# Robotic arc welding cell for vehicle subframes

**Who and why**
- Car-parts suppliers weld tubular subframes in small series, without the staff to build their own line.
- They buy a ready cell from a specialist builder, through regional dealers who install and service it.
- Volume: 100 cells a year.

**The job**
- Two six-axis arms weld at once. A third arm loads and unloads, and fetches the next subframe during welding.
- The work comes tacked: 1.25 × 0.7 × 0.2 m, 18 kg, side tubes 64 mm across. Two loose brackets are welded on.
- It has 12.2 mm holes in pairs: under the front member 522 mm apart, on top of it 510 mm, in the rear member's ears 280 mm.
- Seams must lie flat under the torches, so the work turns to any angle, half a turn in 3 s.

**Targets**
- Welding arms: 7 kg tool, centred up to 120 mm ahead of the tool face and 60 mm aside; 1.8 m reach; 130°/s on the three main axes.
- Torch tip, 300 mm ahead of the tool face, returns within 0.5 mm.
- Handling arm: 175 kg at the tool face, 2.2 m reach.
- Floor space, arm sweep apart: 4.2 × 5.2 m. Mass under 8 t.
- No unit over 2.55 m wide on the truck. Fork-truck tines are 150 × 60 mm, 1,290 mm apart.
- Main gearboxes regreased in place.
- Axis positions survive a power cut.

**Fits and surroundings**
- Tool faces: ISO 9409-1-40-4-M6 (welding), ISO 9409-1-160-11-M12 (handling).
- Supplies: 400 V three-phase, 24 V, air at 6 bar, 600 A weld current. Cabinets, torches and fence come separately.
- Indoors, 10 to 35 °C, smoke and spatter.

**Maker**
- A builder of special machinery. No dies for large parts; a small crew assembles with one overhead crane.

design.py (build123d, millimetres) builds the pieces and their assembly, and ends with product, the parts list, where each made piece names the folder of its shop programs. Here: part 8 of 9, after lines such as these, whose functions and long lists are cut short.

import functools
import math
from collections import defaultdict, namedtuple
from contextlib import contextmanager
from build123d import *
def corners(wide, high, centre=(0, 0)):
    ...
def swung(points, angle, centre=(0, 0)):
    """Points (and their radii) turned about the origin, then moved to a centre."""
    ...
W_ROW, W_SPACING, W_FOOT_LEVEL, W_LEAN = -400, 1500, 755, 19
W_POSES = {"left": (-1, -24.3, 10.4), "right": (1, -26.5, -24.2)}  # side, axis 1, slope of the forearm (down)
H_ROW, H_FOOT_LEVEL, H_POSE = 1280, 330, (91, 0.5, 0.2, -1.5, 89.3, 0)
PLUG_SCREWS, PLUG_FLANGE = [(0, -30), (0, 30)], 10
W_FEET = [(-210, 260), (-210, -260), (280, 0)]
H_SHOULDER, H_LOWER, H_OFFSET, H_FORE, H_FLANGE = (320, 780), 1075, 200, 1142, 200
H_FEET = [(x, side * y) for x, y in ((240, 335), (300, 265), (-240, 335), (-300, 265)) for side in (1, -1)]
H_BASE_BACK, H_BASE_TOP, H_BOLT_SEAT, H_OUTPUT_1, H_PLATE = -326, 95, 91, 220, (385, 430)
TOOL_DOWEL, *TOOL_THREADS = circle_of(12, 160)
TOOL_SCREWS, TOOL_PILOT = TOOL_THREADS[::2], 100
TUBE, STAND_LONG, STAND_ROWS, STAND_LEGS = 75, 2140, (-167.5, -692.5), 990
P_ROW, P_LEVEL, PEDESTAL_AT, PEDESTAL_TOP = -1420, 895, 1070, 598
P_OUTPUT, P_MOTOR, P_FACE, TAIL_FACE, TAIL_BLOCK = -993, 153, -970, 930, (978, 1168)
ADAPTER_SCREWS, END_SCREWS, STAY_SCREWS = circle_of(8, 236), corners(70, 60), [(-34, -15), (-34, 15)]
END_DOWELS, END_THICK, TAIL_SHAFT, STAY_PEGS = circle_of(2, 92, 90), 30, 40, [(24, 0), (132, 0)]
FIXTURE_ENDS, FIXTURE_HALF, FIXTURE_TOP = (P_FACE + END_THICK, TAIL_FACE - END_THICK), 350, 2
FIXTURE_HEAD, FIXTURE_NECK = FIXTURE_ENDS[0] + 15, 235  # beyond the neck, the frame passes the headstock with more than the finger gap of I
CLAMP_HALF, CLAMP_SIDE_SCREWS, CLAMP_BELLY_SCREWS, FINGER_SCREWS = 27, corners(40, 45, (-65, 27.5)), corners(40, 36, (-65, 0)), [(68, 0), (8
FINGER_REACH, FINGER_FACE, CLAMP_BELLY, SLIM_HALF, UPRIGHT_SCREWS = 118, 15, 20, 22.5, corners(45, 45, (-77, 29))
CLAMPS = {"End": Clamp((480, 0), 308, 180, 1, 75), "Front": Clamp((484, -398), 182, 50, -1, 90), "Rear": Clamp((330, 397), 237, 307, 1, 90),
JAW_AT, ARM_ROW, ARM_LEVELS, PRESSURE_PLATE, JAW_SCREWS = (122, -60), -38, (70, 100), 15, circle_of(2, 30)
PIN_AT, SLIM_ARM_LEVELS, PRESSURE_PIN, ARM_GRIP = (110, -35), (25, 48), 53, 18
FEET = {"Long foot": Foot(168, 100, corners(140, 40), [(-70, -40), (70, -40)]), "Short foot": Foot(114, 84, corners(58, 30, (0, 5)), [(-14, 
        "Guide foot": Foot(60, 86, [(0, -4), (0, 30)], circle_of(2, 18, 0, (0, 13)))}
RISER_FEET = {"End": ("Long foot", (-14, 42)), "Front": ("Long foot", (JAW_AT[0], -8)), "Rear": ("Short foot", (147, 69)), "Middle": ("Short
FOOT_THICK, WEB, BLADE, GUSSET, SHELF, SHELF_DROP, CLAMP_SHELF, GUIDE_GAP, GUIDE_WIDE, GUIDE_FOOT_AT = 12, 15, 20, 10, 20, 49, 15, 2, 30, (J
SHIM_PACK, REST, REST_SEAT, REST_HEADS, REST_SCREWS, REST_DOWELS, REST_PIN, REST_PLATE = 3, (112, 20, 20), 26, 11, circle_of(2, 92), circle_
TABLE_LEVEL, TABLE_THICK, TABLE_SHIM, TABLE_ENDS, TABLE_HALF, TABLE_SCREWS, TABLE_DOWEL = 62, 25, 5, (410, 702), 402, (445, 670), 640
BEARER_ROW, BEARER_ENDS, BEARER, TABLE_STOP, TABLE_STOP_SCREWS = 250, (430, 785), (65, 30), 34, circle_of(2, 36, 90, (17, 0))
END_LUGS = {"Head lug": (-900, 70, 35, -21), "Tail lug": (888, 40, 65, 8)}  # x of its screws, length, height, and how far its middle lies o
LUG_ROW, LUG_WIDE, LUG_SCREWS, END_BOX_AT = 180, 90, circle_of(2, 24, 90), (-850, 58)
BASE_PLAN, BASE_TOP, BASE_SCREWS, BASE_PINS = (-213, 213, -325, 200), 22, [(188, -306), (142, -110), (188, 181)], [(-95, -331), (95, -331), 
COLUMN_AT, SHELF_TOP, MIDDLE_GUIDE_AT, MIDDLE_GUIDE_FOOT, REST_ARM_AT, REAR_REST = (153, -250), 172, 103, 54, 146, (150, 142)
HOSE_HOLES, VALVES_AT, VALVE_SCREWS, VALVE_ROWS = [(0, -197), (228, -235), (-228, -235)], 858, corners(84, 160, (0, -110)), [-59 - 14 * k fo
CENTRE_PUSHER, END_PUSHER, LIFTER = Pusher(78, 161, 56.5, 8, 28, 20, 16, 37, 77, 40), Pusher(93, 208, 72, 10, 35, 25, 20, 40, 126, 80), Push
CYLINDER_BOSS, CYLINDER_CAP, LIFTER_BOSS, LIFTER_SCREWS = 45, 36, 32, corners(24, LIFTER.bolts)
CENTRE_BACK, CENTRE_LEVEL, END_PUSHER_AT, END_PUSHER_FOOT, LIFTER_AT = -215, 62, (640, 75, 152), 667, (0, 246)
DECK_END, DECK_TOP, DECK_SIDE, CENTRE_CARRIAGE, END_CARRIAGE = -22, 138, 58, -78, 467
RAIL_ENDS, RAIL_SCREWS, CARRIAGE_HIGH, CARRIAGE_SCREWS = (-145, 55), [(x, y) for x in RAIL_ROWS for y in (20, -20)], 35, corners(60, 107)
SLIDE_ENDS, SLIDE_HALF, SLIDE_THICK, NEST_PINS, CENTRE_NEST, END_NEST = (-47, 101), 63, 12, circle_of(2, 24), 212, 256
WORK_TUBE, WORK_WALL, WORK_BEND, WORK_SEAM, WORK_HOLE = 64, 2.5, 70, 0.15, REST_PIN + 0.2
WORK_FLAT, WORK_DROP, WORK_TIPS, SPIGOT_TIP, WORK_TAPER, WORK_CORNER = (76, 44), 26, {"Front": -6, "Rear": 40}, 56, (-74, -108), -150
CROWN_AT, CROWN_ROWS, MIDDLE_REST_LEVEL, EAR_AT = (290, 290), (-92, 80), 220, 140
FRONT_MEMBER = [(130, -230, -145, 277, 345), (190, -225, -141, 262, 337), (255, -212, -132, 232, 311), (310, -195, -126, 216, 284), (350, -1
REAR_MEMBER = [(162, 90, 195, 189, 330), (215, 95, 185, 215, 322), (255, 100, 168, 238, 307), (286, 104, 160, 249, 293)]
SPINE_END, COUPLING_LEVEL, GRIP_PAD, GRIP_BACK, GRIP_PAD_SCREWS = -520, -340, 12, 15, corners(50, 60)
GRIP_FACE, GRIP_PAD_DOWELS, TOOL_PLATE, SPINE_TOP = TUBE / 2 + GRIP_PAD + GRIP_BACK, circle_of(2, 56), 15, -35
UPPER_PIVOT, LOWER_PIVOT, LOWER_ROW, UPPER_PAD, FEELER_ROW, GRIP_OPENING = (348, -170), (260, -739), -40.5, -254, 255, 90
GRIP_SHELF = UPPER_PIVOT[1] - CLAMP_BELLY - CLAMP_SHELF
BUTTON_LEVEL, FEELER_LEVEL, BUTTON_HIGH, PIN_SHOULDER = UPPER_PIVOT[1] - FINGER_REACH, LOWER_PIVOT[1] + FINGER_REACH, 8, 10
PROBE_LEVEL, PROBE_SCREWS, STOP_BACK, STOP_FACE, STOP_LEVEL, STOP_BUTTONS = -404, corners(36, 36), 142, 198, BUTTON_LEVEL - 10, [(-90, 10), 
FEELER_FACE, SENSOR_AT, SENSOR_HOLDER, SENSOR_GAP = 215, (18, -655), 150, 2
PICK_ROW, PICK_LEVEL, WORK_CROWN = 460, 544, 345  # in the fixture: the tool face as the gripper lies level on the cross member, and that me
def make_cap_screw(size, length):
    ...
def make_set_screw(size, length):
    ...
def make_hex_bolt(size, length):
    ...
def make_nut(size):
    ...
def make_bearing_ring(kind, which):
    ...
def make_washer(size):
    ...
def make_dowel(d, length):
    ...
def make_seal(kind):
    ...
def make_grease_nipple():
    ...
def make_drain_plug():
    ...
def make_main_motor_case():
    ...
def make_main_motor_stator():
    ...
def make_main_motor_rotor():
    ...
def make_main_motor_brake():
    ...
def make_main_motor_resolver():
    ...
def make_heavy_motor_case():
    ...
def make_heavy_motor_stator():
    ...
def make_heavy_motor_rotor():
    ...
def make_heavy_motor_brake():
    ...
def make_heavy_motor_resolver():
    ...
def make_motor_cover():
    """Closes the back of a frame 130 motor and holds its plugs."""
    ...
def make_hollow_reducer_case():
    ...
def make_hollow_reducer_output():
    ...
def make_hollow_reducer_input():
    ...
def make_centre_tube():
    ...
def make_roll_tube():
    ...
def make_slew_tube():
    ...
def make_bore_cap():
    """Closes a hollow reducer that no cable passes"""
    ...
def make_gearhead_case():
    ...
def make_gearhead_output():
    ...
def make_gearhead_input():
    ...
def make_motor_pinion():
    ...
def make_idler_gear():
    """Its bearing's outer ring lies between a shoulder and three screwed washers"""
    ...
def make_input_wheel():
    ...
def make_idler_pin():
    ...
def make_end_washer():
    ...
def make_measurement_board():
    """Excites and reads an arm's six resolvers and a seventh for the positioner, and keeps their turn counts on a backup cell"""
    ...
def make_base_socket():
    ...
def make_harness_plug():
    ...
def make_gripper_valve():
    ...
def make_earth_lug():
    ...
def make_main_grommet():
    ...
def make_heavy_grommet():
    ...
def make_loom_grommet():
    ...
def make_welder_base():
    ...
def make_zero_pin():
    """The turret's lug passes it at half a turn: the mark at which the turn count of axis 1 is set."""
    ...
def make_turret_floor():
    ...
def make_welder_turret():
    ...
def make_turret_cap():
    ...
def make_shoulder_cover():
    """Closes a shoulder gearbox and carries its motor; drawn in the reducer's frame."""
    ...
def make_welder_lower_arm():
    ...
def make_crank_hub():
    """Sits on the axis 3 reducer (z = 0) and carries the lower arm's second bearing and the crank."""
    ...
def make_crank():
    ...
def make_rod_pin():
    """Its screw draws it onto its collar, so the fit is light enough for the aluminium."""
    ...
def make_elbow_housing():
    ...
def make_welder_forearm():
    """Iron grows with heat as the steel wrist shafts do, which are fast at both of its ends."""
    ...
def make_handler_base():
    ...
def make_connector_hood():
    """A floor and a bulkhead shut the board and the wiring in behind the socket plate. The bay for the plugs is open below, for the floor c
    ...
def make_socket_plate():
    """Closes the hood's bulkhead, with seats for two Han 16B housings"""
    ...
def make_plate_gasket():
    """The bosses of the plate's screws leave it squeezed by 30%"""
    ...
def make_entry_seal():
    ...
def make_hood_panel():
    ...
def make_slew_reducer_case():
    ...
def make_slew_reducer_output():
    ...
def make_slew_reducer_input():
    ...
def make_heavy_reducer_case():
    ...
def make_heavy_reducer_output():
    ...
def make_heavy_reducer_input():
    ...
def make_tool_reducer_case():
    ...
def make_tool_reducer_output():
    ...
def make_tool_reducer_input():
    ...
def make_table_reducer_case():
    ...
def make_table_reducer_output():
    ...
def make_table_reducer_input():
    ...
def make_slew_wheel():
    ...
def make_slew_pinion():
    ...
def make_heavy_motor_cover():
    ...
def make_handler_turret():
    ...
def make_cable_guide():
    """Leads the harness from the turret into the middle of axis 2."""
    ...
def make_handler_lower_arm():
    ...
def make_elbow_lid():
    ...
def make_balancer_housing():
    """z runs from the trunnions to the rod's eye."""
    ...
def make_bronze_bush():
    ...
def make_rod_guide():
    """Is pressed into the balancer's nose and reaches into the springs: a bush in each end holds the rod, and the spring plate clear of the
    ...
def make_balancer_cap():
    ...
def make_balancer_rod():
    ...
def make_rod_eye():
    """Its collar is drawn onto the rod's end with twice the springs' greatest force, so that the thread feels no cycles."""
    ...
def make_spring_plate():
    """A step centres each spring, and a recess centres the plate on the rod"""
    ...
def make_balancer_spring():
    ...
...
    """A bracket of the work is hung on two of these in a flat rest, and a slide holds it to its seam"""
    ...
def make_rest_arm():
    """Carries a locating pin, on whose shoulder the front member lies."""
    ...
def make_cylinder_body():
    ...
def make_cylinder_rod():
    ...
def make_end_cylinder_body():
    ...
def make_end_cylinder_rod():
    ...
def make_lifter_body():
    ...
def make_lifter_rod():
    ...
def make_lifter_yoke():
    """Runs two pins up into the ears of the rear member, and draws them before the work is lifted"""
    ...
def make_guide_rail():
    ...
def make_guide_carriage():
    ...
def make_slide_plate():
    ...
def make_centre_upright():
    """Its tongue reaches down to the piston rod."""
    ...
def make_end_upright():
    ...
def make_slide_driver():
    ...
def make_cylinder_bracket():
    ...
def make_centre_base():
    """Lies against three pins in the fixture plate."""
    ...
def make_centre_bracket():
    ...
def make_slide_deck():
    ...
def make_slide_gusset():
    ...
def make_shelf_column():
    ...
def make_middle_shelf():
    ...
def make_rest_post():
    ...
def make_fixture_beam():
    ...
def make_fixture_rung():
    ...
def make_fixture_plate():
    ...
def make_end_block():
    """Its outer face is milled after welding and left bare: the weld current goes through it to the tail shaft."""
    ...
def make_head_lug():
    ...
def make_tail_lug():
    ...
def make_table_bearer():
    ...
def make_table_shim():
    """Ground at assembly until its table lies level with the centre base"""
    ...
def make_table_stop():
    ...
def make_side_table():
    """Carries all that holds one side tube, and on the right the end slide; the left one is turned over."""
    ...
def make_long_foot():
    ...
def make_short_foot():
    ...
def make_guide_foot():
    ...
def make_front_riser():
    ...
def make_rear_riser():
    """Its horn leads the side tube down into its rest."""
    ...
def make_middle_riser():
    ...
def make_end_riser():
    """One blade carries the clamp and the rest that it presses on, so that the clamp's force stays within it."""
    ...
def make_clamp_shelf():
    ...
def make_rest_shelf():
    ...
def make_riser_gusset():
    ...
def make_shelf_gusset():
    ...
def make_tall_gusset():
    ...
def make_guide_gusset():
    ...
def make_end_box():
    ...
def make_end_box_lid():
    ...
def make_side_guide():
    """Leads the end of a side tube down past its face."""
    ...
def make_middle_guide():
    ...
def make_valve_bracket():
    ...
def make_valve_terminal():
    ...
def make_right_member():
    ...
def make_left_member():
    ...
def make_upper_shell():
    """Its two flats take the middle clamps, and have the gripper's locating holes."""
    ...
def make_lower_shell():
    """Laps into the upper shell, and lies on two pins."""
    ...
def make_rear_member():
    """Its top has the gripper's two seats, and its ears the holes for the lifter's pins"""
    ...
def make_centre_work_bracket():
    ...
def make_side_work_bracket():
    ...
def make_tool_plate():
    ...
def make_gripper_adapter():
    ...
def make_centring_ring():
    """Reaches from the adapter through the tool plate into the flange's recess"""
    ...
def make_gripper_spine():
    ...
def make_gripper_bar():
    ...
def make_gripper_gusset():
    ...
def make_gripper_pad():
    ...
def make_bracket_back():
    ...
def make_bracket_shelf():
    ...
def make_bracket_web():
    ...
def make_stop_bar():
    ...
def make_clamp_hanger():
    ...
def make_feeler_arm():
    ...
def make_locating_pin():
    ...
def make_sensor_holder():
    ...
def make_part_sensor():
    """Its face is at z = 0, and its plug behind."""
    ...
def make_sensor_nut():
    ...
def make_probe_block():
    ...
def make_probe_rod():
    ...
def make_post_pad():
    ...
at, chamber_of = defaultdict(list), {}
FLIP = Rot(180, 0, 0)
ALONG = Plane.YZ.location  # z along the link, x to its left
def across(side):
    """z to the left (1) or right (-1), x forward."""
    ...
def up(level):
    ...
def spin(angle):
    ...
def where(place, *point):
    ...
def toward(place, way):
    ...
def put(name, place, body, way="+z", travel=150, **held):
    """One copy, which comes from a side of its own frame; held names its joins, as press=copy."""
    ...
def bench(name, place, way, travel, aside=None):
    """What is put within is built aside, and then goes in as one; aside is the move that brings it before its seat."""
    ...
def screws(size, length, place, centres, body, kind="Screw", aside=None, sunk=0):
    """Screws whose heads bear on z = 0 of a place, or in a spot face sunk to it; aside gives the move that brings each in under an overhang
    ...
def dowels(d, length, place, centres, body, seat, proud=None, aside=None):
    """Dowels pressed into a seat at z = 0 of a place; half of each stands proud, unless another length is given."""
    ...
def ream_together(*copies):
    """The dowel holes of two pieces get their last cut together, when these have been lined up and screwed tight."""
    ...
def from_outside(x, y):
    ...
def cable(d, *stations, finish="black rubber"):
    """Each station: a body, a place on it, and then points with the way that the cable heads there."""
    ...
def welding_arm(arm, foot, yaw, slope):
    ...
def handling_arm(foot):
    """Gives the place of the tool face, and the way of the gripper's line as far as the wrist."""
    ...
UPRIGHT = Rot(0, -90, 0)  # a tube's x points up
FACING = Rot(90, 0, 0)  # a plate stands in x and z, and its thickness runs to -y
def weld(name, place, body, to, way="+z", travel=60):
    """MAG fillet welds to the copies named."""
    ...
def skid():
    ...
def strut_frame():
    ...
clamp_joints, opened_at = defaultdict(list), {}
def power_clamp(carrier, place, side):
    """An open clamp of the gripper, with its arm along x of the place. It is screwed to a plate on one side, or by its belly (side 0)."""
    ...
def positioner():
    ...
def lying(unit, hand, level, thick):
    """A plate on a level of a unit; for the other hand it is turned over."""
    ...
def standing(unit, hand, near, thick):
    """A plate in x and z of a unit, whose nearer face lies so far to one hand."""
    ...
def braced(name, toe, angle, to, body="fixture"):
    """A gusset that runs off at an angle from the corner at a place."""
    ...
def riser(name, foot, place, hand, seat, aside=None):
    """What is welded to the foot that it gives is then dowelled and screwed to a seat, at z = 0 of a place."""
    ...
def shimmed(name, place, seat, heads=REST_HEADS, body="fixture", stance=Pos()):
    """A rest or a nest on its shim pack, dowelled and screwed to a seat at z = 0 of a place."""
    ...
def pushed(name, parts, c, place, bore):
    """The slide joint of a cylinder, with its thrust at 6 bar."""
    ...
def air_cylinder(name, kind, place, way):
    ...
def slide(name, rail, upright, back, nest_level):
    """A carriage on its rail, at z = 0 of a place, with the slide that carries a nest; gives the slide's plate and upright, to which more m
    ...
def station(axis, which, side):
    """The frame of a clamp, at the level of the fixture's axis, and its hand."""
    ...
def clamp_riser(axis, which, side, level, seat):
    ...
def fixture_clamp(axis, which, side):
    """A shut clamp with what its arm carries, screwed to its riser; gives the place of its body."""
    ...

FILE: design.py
def side_unit(axis, side, bearers):
    """A side table on its shims, with the risers, rests and guide of one side tube; gives the rests."""
    body, half, under = "fixture", axis * spin(90 - 90 * side), TABLE_LEVEL - TABLE_THICK
    rows = [half * Pos(0, y, under - TABLE_SHIM) for y in (BEARER_ROW, -BEARER_ROW)]
    for row, bearer in zip(rows, bearers):
        dowels(12, 45, row, [(TABLE_DOWEL, 0)], body, bearer, 25)
        put("Table shim", row, body, travel=40)
        put("Table stop", row * Pos(TABLE_ENDS[1], 0, BEARER[1] / 2), body, travel=40)
        screws(8, 30, row * Pos(TABLE_ENDS[1], 0, BEARER[1] / 2), TABLE_STOP_SCREWS, body, sunk=BEARER[1] / 2)
    with bench(f"side table {side}", axis, "+z", 300):
        table = put("Side table", lying(half, side, under, TABLE_THICK), body)
        if side < 0:
            box = axis * Pos(*END_BOX_AT, TABLE_LEVEL + 85)
            weld("End box lid", box * spin(180) * ALONG, body, weld("End box", box, body, table), travel=20)
    for row in rows:
        screws(12, 50, row * up(TABLE_SHIM + TABLE_THICK), [(x, 0) for x in TABLE_SCREWS], body)
    ream_together(table, bearers[0])
    rests, floor = [], TABLE_LEVEL + FOOT_THICK
    for which in ("Front", "Rear"):
        (unit, hand), level = station(axis, which, side), CLAMPS[which].level - SHELF_DROP
        seat = unit * Pos(JAW_AT[0], hand * JAW_AT[1], level)
        with clamp_riser(axis, which, side, TABLE_LEVEL, table) as foot:
            web = weld(f"{which} riser", standing(unit, hand, CLAMP_HALF, WEB), body, foot, "+y")
            shelf = weld("Rest shelf", lying(seat, hand, -SHELF, SHELF), body, web, "-y")
            braced("Shelf gusset" if which == "Front" else "Tall gusset", unit * Pos(JAW_AT[0], hand * CLAMP_HALF, level - SHELF) * FLIP, 90 * hand, [web, shelf])
            for along in (95, 199) * (which == "Rear"):
                braced("Riser gusset", unit * Pos(along, hand * (CLAMP_HALF + WEB), floor), 90 * hand, [web, foot])
            rests.append(shimmed("Saddle rest", seat, shelf))
    (unit, hand), clamp, row = station(axis, "End", side), CLAMPS["End"], RISER_FEET["End"][1][1]
    with clamp_riser(axis, "End", side, TABLE_LEVEL, table) as foot:
        blade, level = weld("End riser", standing(unit, hand, row - BLADE / 2, BLADE), body, foot, "+y"), clamp.level - CLAMP_BELLY - CLAMP_SHELF
        shelf = weld("Clamp shelf", lying(unit, hand, level, CLAMP_SHELF), body, blade, (0, 0, hand))
        braced("Shelf gusset", unit * Pos(-65, hand * (row - BLADE / 2), level) * FLIP, 90 * hand, [blade, shelf])
        rests.append(shimmed("Crown rest", unit * Pos(clamp.pivot[0] - CROWN_AT[0], hand * row, CROWN_AT[1] - WORK_TUBE / 2 - REST[2] - SHIM_PACK), blade))
    unit, hand = station(axis, "Front", side)
    face = unit * Pos(JAW_AT[0], hand * (SPIGOT_TIP + GUIDE_GAP), floor) * spin(90 * hand)
    with riser(f"side guide {side}", "Guide foot", unit * Pos(GUIDE_FOOT_AT[0], hand * GUIDE_FOOT_AT[1], TABLE_LEVEL), hand, table) as foot:
        guide = weld("Side guide", standing(face, 1, -GUIDE_WIDE / 2, GUIDE_WIDE), body, foot, "+y")
        braced("Guide gusset", face * Pos(6, -(GUIDE_WIDE + GUSSET) / 2), 0, [guide, foot])
    return rests


def end_slide(axis, table):
    """Holds a bracket of the work to the right side tube; gives the place of its cylinder."""
    name, c, (face, row, level) = "end pusher", END_PUSHER, END_PUSHER_AT
    line, facing_in = axis * Pos(0, row), lambda x: axis * Pos(x, row) * spin(180) * ALONG
    cylinder, rail, back = facing_in(face) * Pos(0, level), line * Pos(END_CARRIAGE, 0, TABLE_LEVEL) * spin(180), END_CARRIAGE - SLIDE_ENDS[1] + BLADE
    with slide(name, rail, "End upright", facing_in(back), END_NEST) as (plate, upright):
        braced("Riser gusset", line * Pos(back, 0, TABLE_LEVEL + CARRIAGE_HIGH + SLIDE_THICK), 0, [plate, upright], name)
        weld("Slide driver", facing_in(face - c.shoulder), name, plate, "+y")
    with riser("cylinder bracket", "Short foot", line * Pos(END_PUSHER_FOOT, 0, TABLE_LEVEL) * spin(-90), 1, table) as foot:
        bracket = weld("Cylinder bracket", facing_in(face), "fixture", foot, "+y")
        for y in (52, -52):
            braced("Riser gusset", line * Pos(face, y, TABLE_LEVEL + FOOT_THICK), 0, [bracket, foot])
    pushed(name, air_cylinder(name, "End cylinder", cylinder, "-z"), c, cylinder, 80)
    screws(c.screw, 30, cylinder * up(WEB), corners(c.bolts, c.bolts), "fixture")
    put("Nut M20", cylinder * up(c.shoulder + BLADE), name, travel=25)
    return cylinder

def centre_unit(axis, plate):
    """The slide that holds a bracket to the rear member, and all that carries the cross members; gives the place of its cylinder, and the front and the rear rests."""
    body, name, c, shelves, pins, rests = "fixture", "centre pusher", CENTRE_PUSHER, {}, [], []
    facing_back = lambda y: axis * Pos(0, y) * spin(90) * ALONG
    cylinder, (pin,) = facing_back(CENTRE_BACK + c.length) * Pos(0, CENTRE_LEVEL), on_plan("Middle", [PIN_AT])
    dowels(12, 45, axis * up(FIXTURE_TOP), BASE_PINS, body, plate, 27)
    with bench("centre unit", axis, "+z", 400):
        base = put("Centre base", axis * up(FIXTURE_TOP), body)
        bracket = weld("Centre bracket", facing_back(CENTRE_BACK - WEB), body, base, "+y")
        gussets = [weld("Slide gusset", standing(axis * spin(90 - 90 * side), side, y, GUSSET), body, base, "+y") for side in (1, -1) for y in (-165, -45)]
        weld("Slide deck", axis * up(DECK_TOP - WEB), body, [bracket, *gussets])
        for side in (1, -1):
            half = axis * spin(90 - 90 * side)
            column = weld("Shelf column", axis * Pos(side * COLUMN_AT[0], COLUMN_AT[1], BASE_TOP) * UPRIGHT, body, base, "+x")
            shelves[side] = weld("Middle shelf", lying(half, side, SHELF_TOP - SHELF, SHELF), body, column, (0, 0, side))
            braced("Tall gusset", axis * Pos(side * COLUMN_AT[0], COLUMN_AT[1] - TUBE / 2, SHELF_TOP - SHELF) * FLIP, 90, [column, shelves[side]])
            stand = axis * Pos(side * REAR_REST[0], REAR_REST[1]) * spin(90)
            post = weld("Rest post", standing(stand, 1, -BLADE / 2, BLADE), body, base, "+y")
            rests.append(shimmed("Flat rest", stand * up(REAR_MEMBER[0][3] - REST[2] - SHIM_PACK), post))
        pushed(name, air_cylinder(name, "Cylinder", cylinder, "+z"), c, cylinder, 63)
        screws(c.screw, 30, cylinder * up(-c.length - WEB) * FLIP, corners(c.bolts, c.bolts), body)
        with slide(name, axis * Pos(0, CENTRE_CARRIAGE, DECK_TOP) * spin(90), "Centre upright", facing_back(CENTRE_CARRIAGE + SLIDE_ENDS[1]), CENTRE_NEST):
            pass
        put("Nut M16", cylinder * up(c.shoulder + BLADE), name, travel=25)
    screws(10, 35, axis * up(BASE_TOP), both_sides(BASE_SCREWS), body, aside=lambda x, y: (math.copysign(120, x), 0, 0))
    for side, shelf in shelves.items():
        (unit, hand), half = station(axis, "Middle", side), axis * spin(90 - 90 * side)
        arm = shimmed("Rest arm", half * Pos(REST_ARM_AT, side * pin[1], SHELF_TOP), shelf, REST_PLATE, stance=FACING)
        pins.append(put("Locating pin", half * Pos(pin[0], side * pin[1], MIDDLE_REST_LEVEL - PIN_SHOULDER), body, travel=20, press=arm))
        face = axis * Pos(side * MIDDLE_GUIDE_AT, FRONT_MEMBER[0][1] - GUIDE_GAP, SHELF_TOP)
        foot = face * Pos(0, -MIDDLE_GUIDE_FOOT) * spin(180)
        dowels(8, 20, foot, FEET["Guide foot"].dowels, body, shelf)
        ream_together(put("Middle guide", standing(face * spin(-90), 1, -GUIDE_WIDE / 2, GUIDE_WIDE), body, "+y", 20), shelf)
        screws(8, 30, foot * up(FOOT_THICK), FEET["Guide foot"].screws, body)
        with clamp_riser(axis, "Middle", side, SHELF_TOP, shelf) as foot:
            web = weld("Middle riser", standing(unit, hand, SLIM_HALF, WEB), body, foot, "+y")
            braced("Tall gusset", unit * Pos(RISER_FEET["Middle"][1][0], hand * (SLIM_HALF + WEB), SHELF_TOP + FOOT_THICK), 90 * hand, [web, foot])
    return cylinder, pins, rests


def lifter(axis):
    """Gives the place of its cylinder, which hangs under the fixture plate."""
    name, cylinder = "rear pusher", axis * Pos(*LIFTER_AT, FIXTURE_TOP - 20)
    pushed(name, air_cylinder(name, "Lifter", cylinder, "-z"), LIFTER, cylinder, 50)
    screws(LIFTER.screw, 30, cylinder * up(20), LIFTER_SCREWS, "fixture")
    with bench(name, cylinder, "+z", 60):
        yoke = put("Lifter yoke", cylinder * up(LIFTER.shoulder) * FACING, name)
        for x in (EAR_AT, -EAR_AT):
            put("Locating pin", axis * Pos(x, LIFTER_AT[1], REAR_MEMBER[0][3] - PIN_SHOULDER), name, travel=30, press=yoke)
    put("Nut M16", cylinder * up(LIFTER.shoulder + BLADE), name, travel=25)
    return cylinder


def fixture(axis):
    body, line, deck, edge = "fixture", axis * ALONG, axis * up(FIXTURE_TOP), FIXTURE_HALF - 30
    under, valves = FIXTURE_TOP - 20 - TUBE / 2, axis * Pos(VALVES_AT, -FIXTURE_HALF, 0) * FACING
    with bench("fixture frame", axis, "+z", 400):
        plate = put("Fixture plate", deck * up(-20), body)
        beams = [weld("Fixture beam", axis * Pos(FIXTURE_HEAD, y, under), body, plate, "-z") for y in (edge, -edge)]
        for x in (-800, -330, 330, 760):
            weld("Fixture rung", axis * Pos(x, 25 - edge, FIXTURE_TOP - 45) * spin(90), body, beams, "-z", 100)
        ends = [line * up(FIXTURE_ENDS[0]) * Rot(0, 180, 0), line * up(FIXTURE_ENDS[1])]
        blocks = [weld("End block", end, body, plate) for end in ends]
        weld("Valve bracket", valves, body, plate)
        bearers = {side: [weld("Table bearer", deck * spin(90 - 90 * side) * Pos(BEARER_ENDS[0], y, BEARER[1] / 2), body, plate) for y in (BEARER_ROW, -BEARER_ROW)] for side in (1, -1)}
        rear_pusher = lifter(axis)
    for end, block, hub in zip(ends, blocks, ("Faceplate-1", "Tail shaft-1")):
        dowels(12, 45, end * Rot(0, 180, 0), END_DOWELS, body, block, -4, lambda x, y: (0, 4 * y, 0))
        ream_together(block, hub)
        screws(16, 50, end * Rot(0, 180, 0), END_SCREWS, body, aside=lambda x, y: (math.copysign(600, x), 0, 0) if y > 0 else (10 * x, -400, 0))
    for name, (x, _, high, offset) in END_LUGS.items():
        for y in (LUG_ROW, -LUG_ROW):
            put(name, deck * Pos(x + offset, y - LUG_WIDE / 2, high / 2) * spin(90), body, travel=60)
            screws(10, high + 15, deck * Pos(x, y, high), LUG_SCREWS, body)
    centre_pusher, pins, flats = centre_unit(axis, plate)
    rests = {side: side_unit(axis, side, bearers[side]) for side in (1, -1)}
    end_pusher = end_slide(axis, "Side table-1")

    # The brackets are hung on their nests; the subframe comes tacked together, and is lowered between the guides
    brackets = [put("Centre work bracket", axis, body, "+y", 20), put("Side work bracket", axis, body, "-x", 20)]
    with bench("subframe", axis, "+z", 300):
        lower = put("Lower shell", axis, body, rests=pins)
        upper = weld("Upper shell", axis, body, lower)
        right = put("Right member", axis, body, "+x", rests=rests[1], weld=[lower, upper, brackets[1]])
        rear = put("Rear member", axis, body, "-x", rests=flats, weld=[right, brackets[0]])
        put("Left member", axis, body, "-x", rests=rests[-1], weld=[lower, upper, rear])
    stances = {(which, side): fixture_clamp(axis, which, side) for which in CLAMPS for side in (1, -1)}
    put("Valve terminal", valves * up(10), body)
    screws(6, 20, valves * up(21), VALVE_SCREWS, body, sunk=13)

    # Air and sensor lines from the rotary union to the valves, and a twin hose to each cylinder
    cable(12, (body, axis, (TAIL_FACE + 304, 0, 0), "-x", (FIXTURE_ENDS[1] + 4, 0, 0), "-x", (862, 0, -45), "-z", (VALVES_AT, -70, -104), "-y", (VALVES_AT, -FIXTURE_HALF - 10, -104), "-y"))
    lane, below, (left, right) = -80, -99, (FIXTURE_ENDS[0] + 50, FIXTURE_ENDS[1] - 35)
    rising = lambda x, y, top: ((x, y, -35), "+z", (x, y, top), "+z")
    hoses = [(rising(*HOSE_HOLES[0], 5), (body, centre_pusher, (0, -CENTRE_PUSHER.size / 2, 18 - CENTRE_PUSHER.length), "+y")),
             (rising(right, -45, 75), (body, end_pusher, (END_PUSHER.size / 2, 0, 18 - END_PUSHER.length), "-x")),
             (((0, 150, lane), "+y"), (body, rear_pusher, (0, -LIFTER.size / 2, -22), "+y"))]
    for side, end in ((1, right), (-1, left)):
        hoses += [(((side * 530, -285, below), "-y", (side * 530, -335, below - 6), "-y"), (body, stances["Front", side], (-308, 0, -CLAMP_BELLY), "+z")),
                  (((side * 400, 280, below), "+y", (side * 400, 350, below), "+y", (side * 385, 440, -85), (-side, 1, 0)), (body, stances["Rear", side], (-312, side * 30, 30), (0, -side, 0))),
                  (rising(side * HOSE_HOLES[1][0], HOSE_HOLES[1][1], 25), (body, stances["Middle", side], (-272, 0, 2), "+z")),
                  (rising(end, 45, 270), (body, stances["End", side], (-290, 0, 30), "+x"))]
    for k, (run, port) in enumerate(hoses):
        y, turn_off = -205 + 7 * k, run[0][0] + 90
        along = ((660, y, lane), "-x", (turn_off, y, lane), "-x") if turn_off < 660 else ((790, y, -90), (1, 1, 0))
        cable(6, (body, valves, (-73, VALVE_ROWS[3 + k % 5], 22), "-x"), (body, axis, (740 - 3 * k, -315, -104), "+y", *along, *run), port, finish="blue plastic")


def gripper(tool, supply):
    """Each side takes a subframe by its cross member, on two pins and two buttons. The clamps stand open: they swing behind the work and press it onto these."""
    body, top = "handler flange", tool * spin(90) * FLIP
    bar_level, halves = SPINE_END - TUBE / 2, (top, top * spin(180))
    seats = [(0, UPPER_PAD), (-6, bar_level), (FEELER_ROW, bar_level), (-FEELER_ROW, bar_level)]
    dowels(12, 45, tool, [TOOL_DOWEL], body, "Handler flange-1", 33)
    with bench("gripper frame", top, "-z", 60):
        adapter = put("Gripper adapter", top * up(SPINE_TOP), body)
        spine = weld("Gripper spine", top * up(SPINE_END) * UPRIGHT, body, adapter, "-x")
        bar = weld("Gripper bar", top * Pos(0, -FEELER_ROW - 50, bar_level) * spin(90), body, spine, "-z")
        pads = {}
        for k, half in enumerate(halves):
            weld("Gripper gusset", half * Pos(0, -TUBE / 2, SPINE_TOP) * FACING, body, [adapter, spine])
            for y, z in seats:
                pads[k, y] = weld("Gripper pad", half * Pos(TUBE / 2, y, z) * ALONG, body, spine if z == UPPER_PAD else bar)
        put("Centring ring", top * up(-TOOL_PLATE - 4), body, travel=20, glue=adapter)
        put("Tool plate", top * up(-TOOL_PLATE), body, travel=40)
    screws(12, 50, top * up(SPINE_TOP) * FLIP, swung(TOOL_SCREWS, 90), body, aside=from_outside)
    for half in halves:
        probe = half * Pos(TUBE / 2, 0, PROBE_LEVEL) * ALONG
        block = put("Probe block", probe, body, travel=20)
        screws(6, 35, probe * up(20), PROBE_SCREWS, body)
    put("Probe rod", halves[1] * Pos(TUBE / 2 + 2, 0, PROBE_LEVEL), body, "+x", 40, glue=block)
    stances, sensors = [], []
    for k, half in enumerate(halves):
        holder = half * Pos(SENSOR_HOLDER, *SENSOR_AT) * ALONG
        for (y, z), (name, thick) in zip(seats, (("Bracket web", 12), ("Clamp hanger", 15), ("Feeler arm", 20), ("Feeler arm", 20))):
            face = half * Pos(GRIP_FACE, y, z) * ALONG
            dowels(8, 20, face * up(-GRIP_BACK), GRIP_PAD_DOWELS, body, pads[k, y])
            with bench(f"gripper bracket {k} {y}", half, "+x", 60):
                back = put("Bracket back", face * up(-GRIP_BACK), body)
                web = weld(name, half * Pos(0, y + thick / 2) * FACING, body, back, "+x")
                if z == UPPER_PAD:
                    weld("Bracket shelf", half * Pos(UPPER_PIVOT[0], 0, GRIP_SHELF), body, web)
                    stop = weld("Stop bar", half * up(STOP_LEVEL), body, web, "-z")
                    for centre in STOP_BUTTONS:
                        put("Contact button", half * up(STOP_LEVEL) * ALONG * Pos(*centre, STOP_FACE), body, travel=20, press=stop)
                elif name == "Clamp hanger":
                    weld("Sensor holder", holder, body, web, "+x")
                else:
                    put("Locating pin", half * Pos(FEELER_FACE, y, FEELER_LEVEL) * ALONG, body, travel=20, press=web)
                    screws(6, 35, half * Pos(180, y, FEELER_LEVEL) * ALONG * FLIP, [(0, 0)], body)
            screws(8, 25, face, GRIP_PAD_SCREWS, body)
            ream_together(back, pads[k, y])
        sensors.append(holder * up(PICK_LEVEL - WORK_CROWN - SENSOR_GAP - SENSOR_HOLDER))  # at half its range from the seated work
        with bench(f"part sensor {k}", holder, "-z", 60):
            put("Part sensor", sensors[-1], body)
            put("Sensor nut", holder * up(-6), body, travel=70)
        put("Sensor nut", holder * up(20), body, travel=40)
    for half in halves:
        stances.append(power_clamp(body, half * Pos(UPPER_PIVOT[0], 0, UPPER_PIVOT[1]), side=0))
        stances.append(power_clamp(body, half * Pos(LOWER_PIVOT[0], LOWER_ROW, LOWER_PIVOT[1]) * FLIP, side=-1))

    # Twin hoses and sensor leads, from the block on the spine, which has a valve for each side
    coupling = top * Pos(0, TUBE / 2, COUPLING_LEVEL) * across(1)
    put("Gripper valve", coupling, body, travel=60)
    screws(5, 16, coupling * up(PLUG_FLANGE), PLUG_SCREWS, body)
    for x, sensor in zip((1, -1), sensors):
        cable(4, (body, top, (16 * x, TUBE / 2 + 12, COUPLING_LEVEL - 23), "-z", (42 * x, 58, SPINE_END + 10), "-z", (42 * x, 58, SPINE_END - TUBE - 15), "-z"), (body, sensor, (0, 0, -102), "+z"))
    cable(8, *supply, (body, top, (0, 135, 20), "-z", (0, 115, COUPLING_LEVEL + 50), "-z"), (body, coupling, (0, 0, 34), "-z"))
    for stance in stances:
        x, y, z = where(top.inverse() * stance, -285, 0, 30)
        side = round(Vector(toward(top.inverse() * stance, "+y")).Y)
        port = ((-285, 37 * side, 30), (0, -side, 0)) if z > COUPLING_LEVEL else ((-285, 0, -7), "+z")
        cable(6, (body, top, (math.copysign(10, x), TUBE / 2 + 24, COUPLING_LEVEL + math.copysign(23, z - COUPLING_LEVEL)), (0, 0.2, math.copysign(1, z - COUPLING_LEVEL)),
                  (math.copysign(62, x), 75, (z + 0.4 * COUPLING_LEVEL) / 1.4), (0, 0, z - COUPLING_LEVEL)), (body, stance, *port))


def put_together():
    skid()
    positioner()
    foot = Pos(0, H_ROW, H_FOOT_LEVEL) * spin(-90)
    with bench("handling arm", foot, "+z", 2600):
        gripper(*handling_arm(foot))
    screws(24, 170, foot * up(H_BOLT_SEAT), H_FEET, "skid", "Bolt", aside=lambda x, y: (0, 2 * y, 0), sunk=H_BASE_TOP - H_BOLT_SEAT)
    for arm, (side, *pose) in W_POSES.items():
        foot = Pos(side * W_SPACING / 2, W_ROW, W_FOOT_LEVEL) * spin(-90)
        with bench(f"{arm} welding arm", foot, "+z", 2000):
            welding_arm(arm, foot, *pose)
        screws(16, 70, foot * up(47), W_FEET, "skid", "Bolt", aside=lambda x, y: (x, y, 0))
    strut_frame()


def posture(left=(0,) * 6, right=(0,) * 6, handler=(0,) * 6, table=0, fixture_open=False, gripping=False):
    move = {f"{arm} axis {k + 1}": angle for arm, angles in (("left", left), ("right", right), ("handler", handler)) for k, angle in enumerate(angles)}
    move |= {joint: value * fixture_open for joint, value in opened_at.items()}
    return move | {"positioner": table} | dict.fromkeys(clamp_joints["handler flange"][:2], -GRIP_OPENING * gripping)


def over_work(lift=0):
    ahead = H_ROW - P_ROW - PICK_ROW - H_FLANGE - H_SHOULDER[0]
    above = P_LEVEL + PICK_LEVEL + lift - H_FOOT_LEVEL - H_SHOULDER[1]
    reach, fore = math.hypot(ahead, above), math.hypot(H_FORE, H_OFFSET)
    between = lambda a, b, opposite: math.degrees(math.acos((a * a + b * b - opposite * opposite) / (2 * a * b)))
    lean = math.degrees(math.atan2(ahead, above)) - between(H_LOWER, reach, fore)
    bend = 90 + math.degrees(math.atan2(H_OFFSET, H_FORE)) - between(H_LOWER, fore, reach)
    return [angle - drawn for angle, drawn in zip((0, lean, bend, 0, -lean - bend, 180), H_POSE)]


if __name__ == "__main__":
    put_together()
    assembly = Compound(children=[
        *[place * make_rear_fork_tube() for place in at["Rear fork tube"]],  # Rear fork tube
        *[place * make_tie_beam() for place in at["Tie beam"]],  # Tie beam
        *[place * make_cross_beam() for place in at["Cross beam"]],  # Cross beam
        *[place * make_end_beam() for place in at["End beam"]],  # End beam
        *[place * make_front_link_beam() for place in at["Front link beam"]],  # Front link beam
        *[place * make_middle_link_beam() for place in at["Middle link beam"]],  # Middle link beam
        *[place * make_rear_link_beam() for place in at["Rear link beam"]],  # Rear link beam
        *[place * make_foot_bracket() for place in at["Foot bracket"]],  # Foot bracket
        *[place * make_lifting_block() for place in at["Lifting block"]],  # Lifting block
        *[place * make_seam_pad() for place in at["Seam pad"]],  # Seam pad
        *[place * make_rear_deck_bar() for place in at["Rear deck bar"]],  # Rear deck bar
        *[place * make_handler_bed() for place in at["Handler bed"]],  # Handler bed
        *[place * make_rear_deck() for place in at["Rear deck"]],  # Rear deck
        *[place * make_levelling_foot() for place in at["Levelling foot"]],  # Levelling foot
        *[place * make_nut(24) for place in at["Nut M24"]],  # Nut M24
        *[place * make_dowel(20, 50) for place in at["Dowel 20x50"]],  # Dowel 20x50
        *[place * make_docking_cone() for place in at["Docking cone"]],  # Docking cone
        *[place * make_cap_screw(20, 50) for place in at["Screw M20x50"]],  # Screw M20x50
        *[place * make_middle_bay_beam() for place in at["Middle bay beam"]],  # Middle bay beam
        *[place * make_right_bay_beam() for place in at["Right bay beam"]],  # Right bay beam
        *[place * make_front_fork_tube() for place in at["Front fork tube"]],  # Front fork tube
        *[place * make_seam_beam() for place in at["Seam beam"]],  # Seam beam
        *[place * make_front_beam() for place in at["Front beam"]],  # Front beam
        *[place * make_side_beam() for place in at["Side beam"]],  # Side beam
        *[place * make_pedestal_bed() for place in at["Pedestal bed"]],  # Pedestal bed
        *[place * make_foot_bridge() for place in at["Foot bridge"]],  # Foot bridge
        *[place * make_front_deck_bar() for place in at["Front deck bar"]],  # Front deck bar
        *[place * make_post_pad() for place in at["Post pad"]],  # Post pad
        *[place * make_left_bay_beam() for place in at["Left bay beam"]],  # Left bay beam
        *[place * make_stand_bearer() for place in at["Stand bearer"]],  # Stand bearer
        *[place * make_leg_bed() for place in at["Leg bed"]],  # Leg bed
        *[place * make_front_deck() for place in at["Front deck"]],  # Front deck
        *[place * make_hex_bolt(20, 80) for place in at["Bolt M20x80"]],  # Bolt M20x80
        *[place * make_nut(20) for place in at["Nut M20"]],  # Nut M20
        *[place * make_stand_leg() for place in at["Stand leg"]],  # Stand leg
        *[place * make_stand_rail() for place in at["Stand rail"]],  # Stand rail
        *[place * make_stand_rung() for place in at["Stand rung"]],  # Stand rung
        *[place * make_stand_beam() for place in at["Stand beam"]],  # Stand beam
        *[place * make_adapter_plate() for place in at["Adapter plate"]],  # Adapter plate
        *[place * make_lower_pad() for place in at["Lower pad"]],  # Lower pad
        *[place * make_pad_dowel() for place in at["Pad dowel"]],  # Pad dowel
        *[place * make_anchor_sleeve() for place in at["Anchor sleeve"]],  # Anchor sleeve
        *[place * make_pad_sleeve() for place in at["Pad sleeve"]],  # Pad sleeve
        *[place * make_washer(24) for place in at["Washer M24"]],  # Washer M24
        *[place * make_hex_bolt(24, 80) for place in at["Bolt M24x80"]],  # Bolt M24x80
        *[place * make_upper_pad() for place in at["Upper pad"]],  # Upper pad
        *[place * make_pedestal_foot() for place in at["Pedestal foot"]],  # Pedestal foot
        *[place * make_pedestal_column() for place in at["Pedestal column"]],  # Pedestal column
        *[place * make_pedestal_gusset() for place in at["Pedestal gusset"]],  # Pedestal gusset
        *[place * make_stock_plate() for place in at["Stock plate"]],  # Stock plate
        *[place * make_jack_block() for place in at["Jack block"]],  # Jack block
        *[place * make_washer(16) for place in at["Washer M16"]],  # Washer M16
        *[place * make_cap_screw(16, 50) for place in at["Screw M16x50"]],  # Screw M16x50
        *[place * make_headstock_web() for place in at["Headstock web"]],  # Headstock web
        *[place * make_headstock_cheek() for place in at["Headstock cheek"]],  # Headstock cheek
        *[place * make_bolt_sleeve() for place in at["Bolt sleeve"]],  # Bolt sleeve
        *[place * make_hex_bolt(16, 120) for place in at["Bolt M16x120"]],  # Bolt M16x120
        *[place * make_nut(16) for place in at["Nut M16"]],  # Nut M16
        *[place * make_table_reducer_case() for place in at["Table reducer case"]],  # Table reducer case
        *[place * make_table_reducer_output() for place in at["Table reducer output"]],  # Table reducer output
        *[place * make_table_reducer_input() for place in at["Table reducer input"]],  # Table reducer input
        *[place * make_cap_screw(10, 35) for place in at["Screw M10x35"]],  # Screw M10x35
        *[place * make_motor_adapter() for place in at["Motor adapter"]],  # Motor adapter
        *[place * make_grease_nipple() for place in at["Grease nipple"]],  # Grease nipple
        *[place * make_drain_plug() for place in at["Drain plug"]],  # Drain plug
        *[place * make_main_motor_case() for place in at["Main motor case"]],  # Main motor case
        *[place * make_main_motor_stator() for place in at["Main motor stator"]],  # Main motor stator
        *[place * make_main_motor_brake() for place in at["Main motor brake"]],  # Main motor brake
        *[place * make_main_motor_resolver() for place in at["Main motor resolver"]],  # Main motor resolver
        *[place * make_main_motor_rotor() for place in at["Main motor rotor"]],  # Main motor rotor
        *[place * make_set_screw(6, 6) for place in at["Set screw M6x6"]],  # Set screw M6x6
        *[place * make_cap_screw(8, 25) for place in at["Screw M8x25"]],  # Screw M8x25
        *[place * make_motor_can() for place in at["Motor can"]],  # Motor can
        *[place * make_main_grommet() for place in at["Main grommet"]],  # Main grommet
        *[place * make_cap_screw(5, 20) for place in at["Screw M5x20"]],  # Screw M5x20
        *[place * make_can_lid() for place in at["Can lid"]],  # Can lid
        *[place * make_cap_screw(4, 10) for place in at["Screw M4x10"]],  # Screw M4x10
        *[place * make_table_socket() for place in at["Table socket"]],  # Table socket
        *[place * make_cap_screw(5, 16) for place in at["Screw M5x16"]],  # Screw M5x16
        *[place * make_earth_lug() for place in at["Earth lug"]],  # Earth lug
        *[place * make_cap_screw(6, 12) for place in at["Screw M6x12"]],  # Screw M6x12
        *[place * make_faceplate() for place in at["Faceplate"]],  # Faceplate
        *[place * make_cap_screw(12, 30) for place in at["Screw M12x30"]],  # Screw M12x30
        *[place * make_index_block() for place in at["Index block"]],  # Index block
        *[place * make_cap_screw(6, 35) for place in at["Screw M6x35"]],  # Screw M6x35
        *[place * make_tailstock_column() for place in at["Tailstock column"]],  # Tailstock column
        *[place * make_tailstock_shelf() for place in at["Tailstock shelf"]],  # Tailstock shelf
        *[place * make_tail_block() for place in at["Tail block"]],  # Tail block
        *[place * make_bearing_ring("Tail", "inner") for place in at["Tail bearing inner"]],  # Tail bearing inner
        *[place * make_bearing_ring("Tail", "outer") for place in at["Tail bearing outer"]],  # Tail bearing outer
        *[place * make_tail_shaft() for place in at["Tail shaft"]],  # Tail shaft
        *[place * make_tail_sleeve() for place in at["Tail sleeve"]],  # Tail sleeve
        *[place * make_collector_brush() for place in at["Collector brush"]],  # Collector brush
        *[place * make_collector_ring() for place in at["Collector ring"]],  # Collector ring
        *[place * make_union_body() for place in at["Union body"]],  # Union body
        *[place * make_union_spindle() for place in at["Union spindle"]],  # Union spindle
        *[place * make_arm_spacer() for place in at["Arm spacer"]],  # Arm spacer

        *[place * make_torque_arm() for place in at["Torque arm"]],  # Torque arm
        *[place * make_fixture_plate() for place in at["Fixture plate"]],  # Fixture plate
        *[place * make_fixture_beam() for place in at["Fixture beam"]],  # Fixture beam
        *[place * make_fixture_rung() for place in at["Fixture rung"]],  # Fixture rung
        *[place * make_end_block() for place in at["End block"]],  # End block
        *[place * make_valve_bracket() for place in at["Valve bracket"]],  # Valve bracket
        *[place * make_table_bearer() for place in at["Table bearer"]],  # Table bearer
        *[place * make_lifter_body() for place in at["Lifter body"]],  # Lifter body
        *[place * make_lifter_rod() for place in at["Lifter rod"]],  # Lifter rod
        *[place * make_cap_screw(8, 30) for place in at["Screw M8x30"]],  # Screw M8x30
        *[place * make_lifter_yoke() for place in at["Lifter yoke"]],  # Lifter yoke
        *[place * make_locating_pin() for place in at["Locating pin"]],  # Locating pin
        *[place * make_dowel(12, 45) for place in at["Dowel 12x45"]],  # Dowel 12x45
        *[place * make_head_lug() for place in at["Head lug"]],  # Head lug
        *[place * make_cap_screw(10, 50) for place in at["Screw M10x50"]],  # Screw M10x50
        *[place * make_tail_lug() for place in at["Tail lug"]],  # Tail lug
        *[place * make_cap_screw(10, 80) for place in at["Screw M10x80"]],  # Screw M10x80
        *[place * make_centre_base() for place in at["Centre base"]],  # Centre base
        *[place * make_centre_bracket() for place in at["Centre bracket"]],  # Centre bracket
        *[place * make_slide_gusset() for place in at["Slide gusset"]],  # Slide gusset
        *[place * make_slide_deck() for place in at["Slide deck"]],  # Slide deck
        *[place * make_shelf_column() for place in at["Shelf column"]],  # Shelf column
        *[place * make_middle_shelf() for place in at["Middle shelf"]],  # Middle shelf
        *[place * make_tall_gusset() for place in at["Tall gusset"]],  # Tall gusset
        *[place * make_rest_post() for place in at["Rest post"]],  # Rest post
        *[place * make_dowel(8, 20) for place in at["Dowel 8x20"]],  # Dowel 8x20
        *[place * make_rest_shim() for place in at["Rest shim"]],  # Rest shim
        *[place * make_flat_rest() for place in at["Flat rest"]],  # Flat rest
        *[place * make_cylinder_body() for place in at["Cylinder body"]],  # Cylinder body
        *[place * make_cylinder_rod() for place in at["Cylinder rod"]],  # Cylinder rod
        *[place * make_guide_rail() for place in at["Guide rail"]],  # Guide rail
        *[place * make_guide_carriage() for place in at["Guide carriage"]],  # Guide carriage
        *[place * make_cap_screw(4, 16) for place in at["Screw M4x16"]],  # Screw M4x16
        *[place * make_slide_plate() for place in at["Slide plate"]],  # Slide plate
        *[place * make_centre_upright() for place in at["Centre upright"]],  # Centre upright
        *[place * make_nest_pin() for place in at["Nest pin"]],  # Nest pin
        *[place * make_cap_screw(6, 20) for place in at["Screw M6x20"]],  # Screw M6x20
        *[place * make_rest_arm() for place in at["Rest arm"]],  # Rest arm
        *[place * make_middle_guide() for place in at["Middle guide"]],  # Middle guide
        *[place * make_short_foot() for place in at["Short foot"]],  # Short foot
        *[place * make_middle_riser() for place in at["Middle riser"]],  # Middle riser
        *[place * make_table_shim() for place in at["Table shim"]],  # Table shim
        *[place * make_table_stop() for place in at["Table stop"]],  # Table stop
        *[place * make_side_table() for place in at["Side table"]],  # Side table
        *[place * make_cap_screw(12, 50) for place in at["Screw M12x50"]],  # Screw M12x50
        *[place * make_long_foot() for place in at["Long foot"]],  # Long foot
        *[place * make_front_riser() for place in at["Front riser"]],  # Front riser
        *[place * make_rest_shelf() for place in at["Rest shelf"]],  # Rest shelf
        *[place * make_shelf_gusset() for place in at["Shelf gusset"]],  # Shelf gusset
        *[place * make_saddle_rest() for place in at["Saddle rest"]],  # Saddle rest
        *[place * make_rear_riser() for place in at["Rear riser"]],  # Rear riser
        *[place * make_riser_gusset() for place in at["Riser gusset"]],  # Riser gusset
        *[place * make_end_riser() for place in at["End riser"]],  # End riser
        *[place * make_clamp_shelf() for place in at["Clamp shelf"]],  # Clamp shelf
        *[place * make_crown_rest() for place in at["Crown rest"]],  # Crown rest
        *[place * make_guide_foot() for place in at["Guide foot"]],  # Guide foot
        *[place * make_side_guide() for place in at["Side guide"]],  # Side guide
        *[place * make_guide_gusset() for place in at["Guide gusset"]],  # Guide gusset
        *[place * make_end_box() for place in at["End box"]],  # End box
        *[place * make_end_box_lid() for place in at["End box lid"]],  # End box lid
        *[place * make_end_upright() for place in at["End upright"]],  # End upright
        *[place * make_slide_driver() for place in at["Slide driver"]],  # Slide driver
        *[place * make_cylinder_bracket() for place in at["Cylinder bracket"]],  # Cylinder bracket
        *[place * make_end_cylinder_body() for place in at["End cylinder body"]],  # End cylinder body
        *[place * make_end_cylinder_rod() for place in at["End cylinder rod"]],  # End cylinder rod
        *[place * make_cap_screw(10, 30) for place in at["Screw M10x30"]],  # Screw M10x30
        *[place * make_centre_work_bracket() for place in at["Centre work bracket"]],  # Centre work bracket
        *[place * make_side_work_bracket() for place in at["Side work bracket"]],  # Side work bracket
        *[place * make_lower_shell() for place in at["Lower shell"]],  # Lower shell
        *[place * make_upper_shell() for place in at["Upper shell"]],  # Upper shell
        *[place * make_right_member() for place in at["Right member"]],  # Right member
        *[place * make_rear_member() for place in at["Rear member"]],  # Rear member
        *[place * make_left_member() for place in at["Left member"]],  # Left member
        *[place * make_clamp_body() for place in at["Clamp body"]],  # Clamp body
        *[place * make_forked_arm() for place in at["Forked arm"]],  # Forked arm
        *[place * make_pressure_block() for place in at["Pressure block"]],  # Pressure block
        *[place * make_jaw_shim() for place in at["Jaw shim"]],  # Jaw shim
        *[place * make_end_jaw() for place in at["End jaw"]],  # End jaw
        *[place * make_cap_screw(8, 80) for place in at["Screw M8x80"]],  # Screw M8x80
        *[place * make_flat_clamp_body() for place in at["Flat clamp body"]],  # Flat clamp body
        *[place * make_left_cranked_arm() for place in at["Left cranked arm"]],  # Left cranked arm
        *[place * make_pressure_plate() for place in at["Pressure plate"]],  # Pressure plate
        *[place * make_tube_jaw() for place in at["Tube jaw"]],  # Tube jaw
        *[place * make_right_cranked_arm() for place in at["Right cranked arm"]],  # Right cranked arm
        *[place * make_slim_clamp_body() for place in at["Slim clamp body"]],  # Slim clamp body
        *[place * make_right_slim_arm() for place in at["Right slim arm"]],  # Right slim arm
        *[place * make_pressure_pin() for place in at["Pressure pin"]],  # Pressure pin
        *[place * make_left_slim_arm() for place in at["Left slim arm"]],  # Left slim arm
        *[place * make_valve_terminal() for place in at["Valve terminal"]],  # Valve terminal
        *[place * make_handler_turret() for place in at["Handler turret"]],  # Handler turret
        *[place * make_seal("Slew") for place in at["Slew seal"]],  # Slew seal
        *[place * make_slew_reducer_case() for place in at["Slew reducer case"]],  # Slew reducer case
        *[place * make_slew_reducer_output() for place in at["Slew reducer output"]],  # Slew reducer output
        *[place * make_slew_reducer_input() for place in at["Slew reducer input"]],  # Slew reducer input
        *[place * make_slew_wheel() for place in at["Slew wheel"]],  # Slew wheel
        *[place * make_slew_tube() for place in at["Slew tube"]],  # Slew tube
        *[place * make_cap_screw(12, 40) for place in at["Screw M12x40"]],  # Screw M12x40
        *[place * make_handler_base() for place in at["Handler base"]],  # Handler base
        *[place * make_cap_screw(16, 80) for place in at["Screw M16x80"]],  # Screw M16x80
        *[place * make_heavy_motor_case() for place in at["Heavy motor case"]],  # Heavy motor case
        *[place * make_heavy_motor_stator() for place in at["Heavy motor stator"]],  # Heavy motor stator
        *[place * make_heavy_motor_brake() for place in at["Heavy motor brake"]],  # Heavy motor brake
        *[place * make_heavy_motor_resolver() for place in at["Heavy motor resolver"]],  # Heavy motor resolver
        *[place * make_heavy_motor_rotor() for place in at["Heavy motor rotor"]],  # Heavy motor rotor
        *[place * make_slew_pinion() for place in at["Slew pinion"]],  # Slew pinion
        *[place * make_heavy_motor_cover() for place in at["Heavy motor cover"]],  # Heavy motor cover
        *[place * make_heavy_grommet() for place in at["Heavy grommet"]],  # Heavy grommet
        *[place * make_harness_plug() for place in at["Harness plug"]],  # Harness plug
        *[place * make_heavy_reducer_case() for place in at["Heavy reducer case"]],  # Heavy reducer case
        *[place * make_heavy_reducer_output() for place in at["Heavy reducer output"]],  # Heavy reducer output
        *[place * make_heavy_reducer_input() for place in at["Heavy reducer input"]],  # Heavy reducer input
        *[place * make_handler_lower_arm() for place in at["Handler lower arm"]],  # Handler lower arm
        *[place * make_cap_screw(16, 60) for place in at["Screw M16x60"]],  # Screw M16x60
        *[place * make_balancer_housing() for place in at["Balancer housing"]],  # Balancer housing
        *[place * make_rod_guide() for place in at["Rod guide"]],  # Rod guide
        *[place * make_bronze_bush() for place in at["Bronze bush"]],  # Bronze bush
        *[place * make_balancer_spring() for place in at["Balancer spring"]],  # Balancer spring
        *[place * make_middle_spring() for place in at["Middle spring"]],  # Middle spring
        *[place * make_inner_spring() for place in at["Inner spring"]],  # Inner spring
        *[place * make_balancer_rod() for place in at["Balancer rod"]],  # Balancer rod
        *[place * make_spring_plate() for place in at["Spring plate"]],  # Spring plate
        *[place * make_rod_eye() for place in at["Rod eye"]],  # Rod eye
        *[place * make_balancer_cap() for place in at["Balancer cap"]],  # Balancer cap
        *[place * make_trunnion_pin() for place in at["Trunnion pin"]],  # Trunnion pin
        *[place * make_balancer_pin() for place in at["Balancer pin"]],  # Balancer pin
        *[place * make_bearing_ring("Balancer", "inner") for place in at["Balancer bearing inner"]],  # Balancer bearing inner
        *[place * make_bearing_ring("Balancer", "outer") for place in at["Balancer bearing outer"]],  # Balancer bearing outer
        *[place * make_balancer_washer() for place in at["Balancer washer"]],  # Balancer washer
        *[place * make_cable_guide() for place in at["Cable guide"]],  # Cable guide
        *[place * make_arm_housing() for place in at["Arm housing"]],  # Arm housing
        *[place * make_arm_shaft() for place in at["Arm shaft"]],  # Arm shaft
        *[place * make_bearing_ring("Forearm", "inner") for place in at["Forearm bearing inner"]],  # Forearm bearing inner
        *[place * make_bearing_ring("Forearm", "outer") for place in at["Forearm bearing outer"]],  # Forearm bearing outer
        *[place * make_seal("Nose") for place in at["Nose seal"]],  # Nose seal
        *[place * make_hollow_reducer_case() for place in at["Hollow reducer case"]],  # Hollow reducer case
        *[place * make_hollow_reducer_output() for place in at["Hollow reducer output"]],  # Hollow reducer output
        *[place * make_hollow_reducer_input() for place in at["Hollow reducer input"]],  # Hollow reducer input
        *[place * make_input_wheel() for place in at["Input wheel"]],  # Input wheel
        *[place * make_roll_tube() for place in at["Roll tube"]],  # Roll tube
        *[place * make_cap_screw(12, 80) for place in at["Screw M12x80"]],  # Screw M12x80
        *[place * make_idler_pin() for place in at["Idler pin"]],  # Idler pin
        *[place * make_idler_gear() for place in at["Idler gear"]],  # Idler gear
        *[place * make_bearing_ring("Idler", "inner") for place in at["Idler bearing inner"]],  # Idler bearing inner
        *[place * make_bearing_ring("Idler", "outer") for place in at["Idler bearing outer"]],  # Idler bearing outer
        *[place * make_end_washer() for place in at["End washer"]],  # End washer
        *[place * make_motor_pinion() for place in at["Motor pinion"]],  # Motor pinion
        *[place * make_motor_cover() for place in at["Motor cover"]],  # Motor cover
        *[place * make_cap_screw(5, 35) for place in at["Screw M5x35"]],  # Screw M5x35
        *[place * make_motor_hood() for place in at["Motor hood"]],  # Motor hood
        *[place * make_chamber_plate() for place in at["Chamber plate"]],  # Chamber plate
        *[place * make_seal("Tube") for place in at["Tube seal"]],  # Tube seal
        *[place * make_loom_grommet() for place in at["Loom grommet"]],  # Loom grommet
        *[place * make_harness_bracket() for place in at["Harness bracket"]],  # Harness bracket
        *[place * make_arm_gear_cover() for place in at["Arm gear cover"]],  # Arm gear cover
        *[place * make_harness_cap() for place in at["Harness cap"]],  # Harness cap
        *[place * make_elbow_lid() for place in at["Elbow lid"]],  # Elbow lid
        *[place * make_dowel(10, 28) for place in at["Dowel 10x28"]],  # Dowel 10x28
        *[place * make_handler_forearm() for place in at["Handler forearm"]],  # Handler forearm
        *[place * make_harness_bridge() for place in at["Harness bridge"]],  # Harness bridge
        *[place * make_wrist_housing() for place in at["Wrist housing"]],  # Wrist housing
        *[place * make_handler_tilt_housing() for place in at["Handler tilt housing"]],  # Handler tilt housing
        *[place * make_tool_reducer_case() for place in at["Tool reducer case"]],  # Tool reducer case
        *[place * make_tool_reducer_output() for place in at["Tool reducer output"]],  # Tool reducer output
        *[place * make_tool_reducer_input() for place in at["Tool reducer input"]],  # Tool reducer input
        *[place * make_tilt_cap() for place in at["Tilt cap"]],  # Tilt cap
        *[place * make_cheek_axle() for place in at["Cheek axle"]],  # Cheek axle
        *[place * make_bearing_ring("Cheek", "inner") for place in at["Cheek bearing inner"]],  # Cheek bearing inner
        *[place * make_bearing_ring("Cheek", "outer") for place in at["Cheek bearing outer"]],  # Cheek bearing outer
        *[place * make_bore_cap() for place in at["Bore cap"]],  # Bore cap
        *[place * make_wrist_gear_cover() for place in at["Wrist gear cover"]],  # Wrist gear cover
        *[place * make_wrist_side_cover() for place in at["Wrist side cover"]],  # Wrist side cover
        *[place * make_handler_flange() for place in at["Handler flange"]],  # Handler flange
        *[place * make_connector_hood() for place in at["Connector hood"]],  # Connector hood
        *[place * make_entry_seal() for place in at["Entry seal"]],  # Entry seal
        *[place * make_measurement_board() for place in at["Measurement board"]],  # Measurement board
        *[place * make_cap_screw(3, 8) for place in at["Screw M3x8"]],  # Screw M3x8
        *[place * make_plate_gasket() for place in at["Plate gasket"]],  # Plate gasket
        *[place * make_socket_plate() for place in at["Socket plate"]],  # Socket plate
        *[place * make_base_socket() for place in at["Base socket"]],  # Base socket
        *[place * make_hood_panel() for place in at["Hood panel"]],  # Hood panel
        *[place * make_gripper_adapter() for place in at["Gripper adapter"]],  # Gripper adapter
        *[place * make_gripper_spine() for place in at["Gripper spine"]],  # Gripper spine
        *[place * make_gripper_bar() for place in at["Gripper bar"]],  # Gripper bar
        *[place * make_gripper_gusset() for place in at["Gripper gusset"]],  # Gripper gusset
        *[place * make_gripper_pad() for place in at["Gripper pad"]],  # Gripper pad
        *[place * make_centring_ring() for place in at["Centring ring"]],  # Centring ring
        *[place * make_tool_plate() for place in at["Tool plate"]],  # Tool plate
        *[place * make_probe_block() for place in at["Probe block"]],  # Probe block
        *[place * make_probe_rod() for place in at["Probe rod"]],  # Probe rod
        *[place * make_bracket_back() for place in at["Bracket back"]],  # Bracket back
        *[place * make_bracket_web() for place in at["Bracket web"]],  # Bracket web
        *[place * make_bracket_shelf() for place in at["Bracket shelf"]],  # Bracket shelf
        *[place * make_stop_bar() for place in at["Stop bar"]],  # Stop bar
        *[place * make_contact_button() for place in at["Contact button"]],  # Contact button
        *[place * make_clamp_hanger() for place in at["Clamp hanger"]],  # Clamp hanger
        *[place * make_sensor_holder() for place in at["Sensor holder"]],  # Sensor holder
        *[place * make_feeler_arm() for place in at["Feeler arm"]],  # Feeler arm
        *[place * make_part_sensor() for place in at["Part sensor"]],  # Part sensor
        *[place * make_sensor_nut() for place in at["Sensor nut"]],  # Sensor nut
        *[place * make_clamp_arm() for place in at["Clamp arm"]],  # Clamp arm
        *[place * make_clamp_finger() for place in at["Clamp finger"]],  # Clamp finger
        *[place * make_gripper_valve() for place in at["Gripper valve"]],  # Gripper valve
        *[place * make_hex_bolt(24, 170) for place in at["Bolt M24x170"]],  # Bolt M24x170
        *[place * make_turret_floor() for place in at["Turret floor"]],  # Turret floor
        *[place * make_centre_tube() for place in at["Centre tube"]],  # Centre tube
        *[place * make_welder_turret() for place in at["Welder turret"]],  # Welder turret
        *[place * make_welder_base() for place in at["Welder base"]],  # Welder base
        *[place * make_zero_pin() for place in at["Zero pin"]],  # Zero pin
        *[place * make_turret_cap() for place in at["Turret cap"]],  # Turret cap
        *[place * make_welder_lower_arm() for place in at["Welder lower arm"]],  # Welder lower arm
        *[place * make_bearing_ring("Ring", "inner") for place in at["Ring bearing inner"]],  # Ring bearing inner
        *[place * make_bearing_ring("Ring", "outer") for place in at["Ring bearing outer"]],  # Ring bearing outer
        *[place * make_crank_hub() for place in at["Crank hub"]],  # Crank hub
        *[place * make_crank() for place in at["Crank"]],  # Crank
        *[place * make_rod_pin() for place in at["Rod pin"]],  # Rod pin
        *[place * make_dowel(5, 16) for place in at["Dowel 5x16"]],  # Dowel 5x16
        *[place * make_shoulder_cover() for place in at["Shoulder cover"]],  # Shoulder cover
        *[place * make_elbow_housing() for place in at["Elbow housing"]],  # Elbow housing
        *[place * make_seal("Forearm") for place in at["Forearm seal"]],  # Forearm seal
        *[place * make_welder_forearm() for place in at["Welder forearm"]],  # Welder forearm
        *[place * make_gearhead_case() for place in at["Gearhead case"]],  # Gearhead case
        *[place * make_gearhead_output() for place in at["Gearhead output"]],  # Gearhead output
        *[place * make_gearhead_input() for place in at["Gearhead input"]],  # Gearhead input
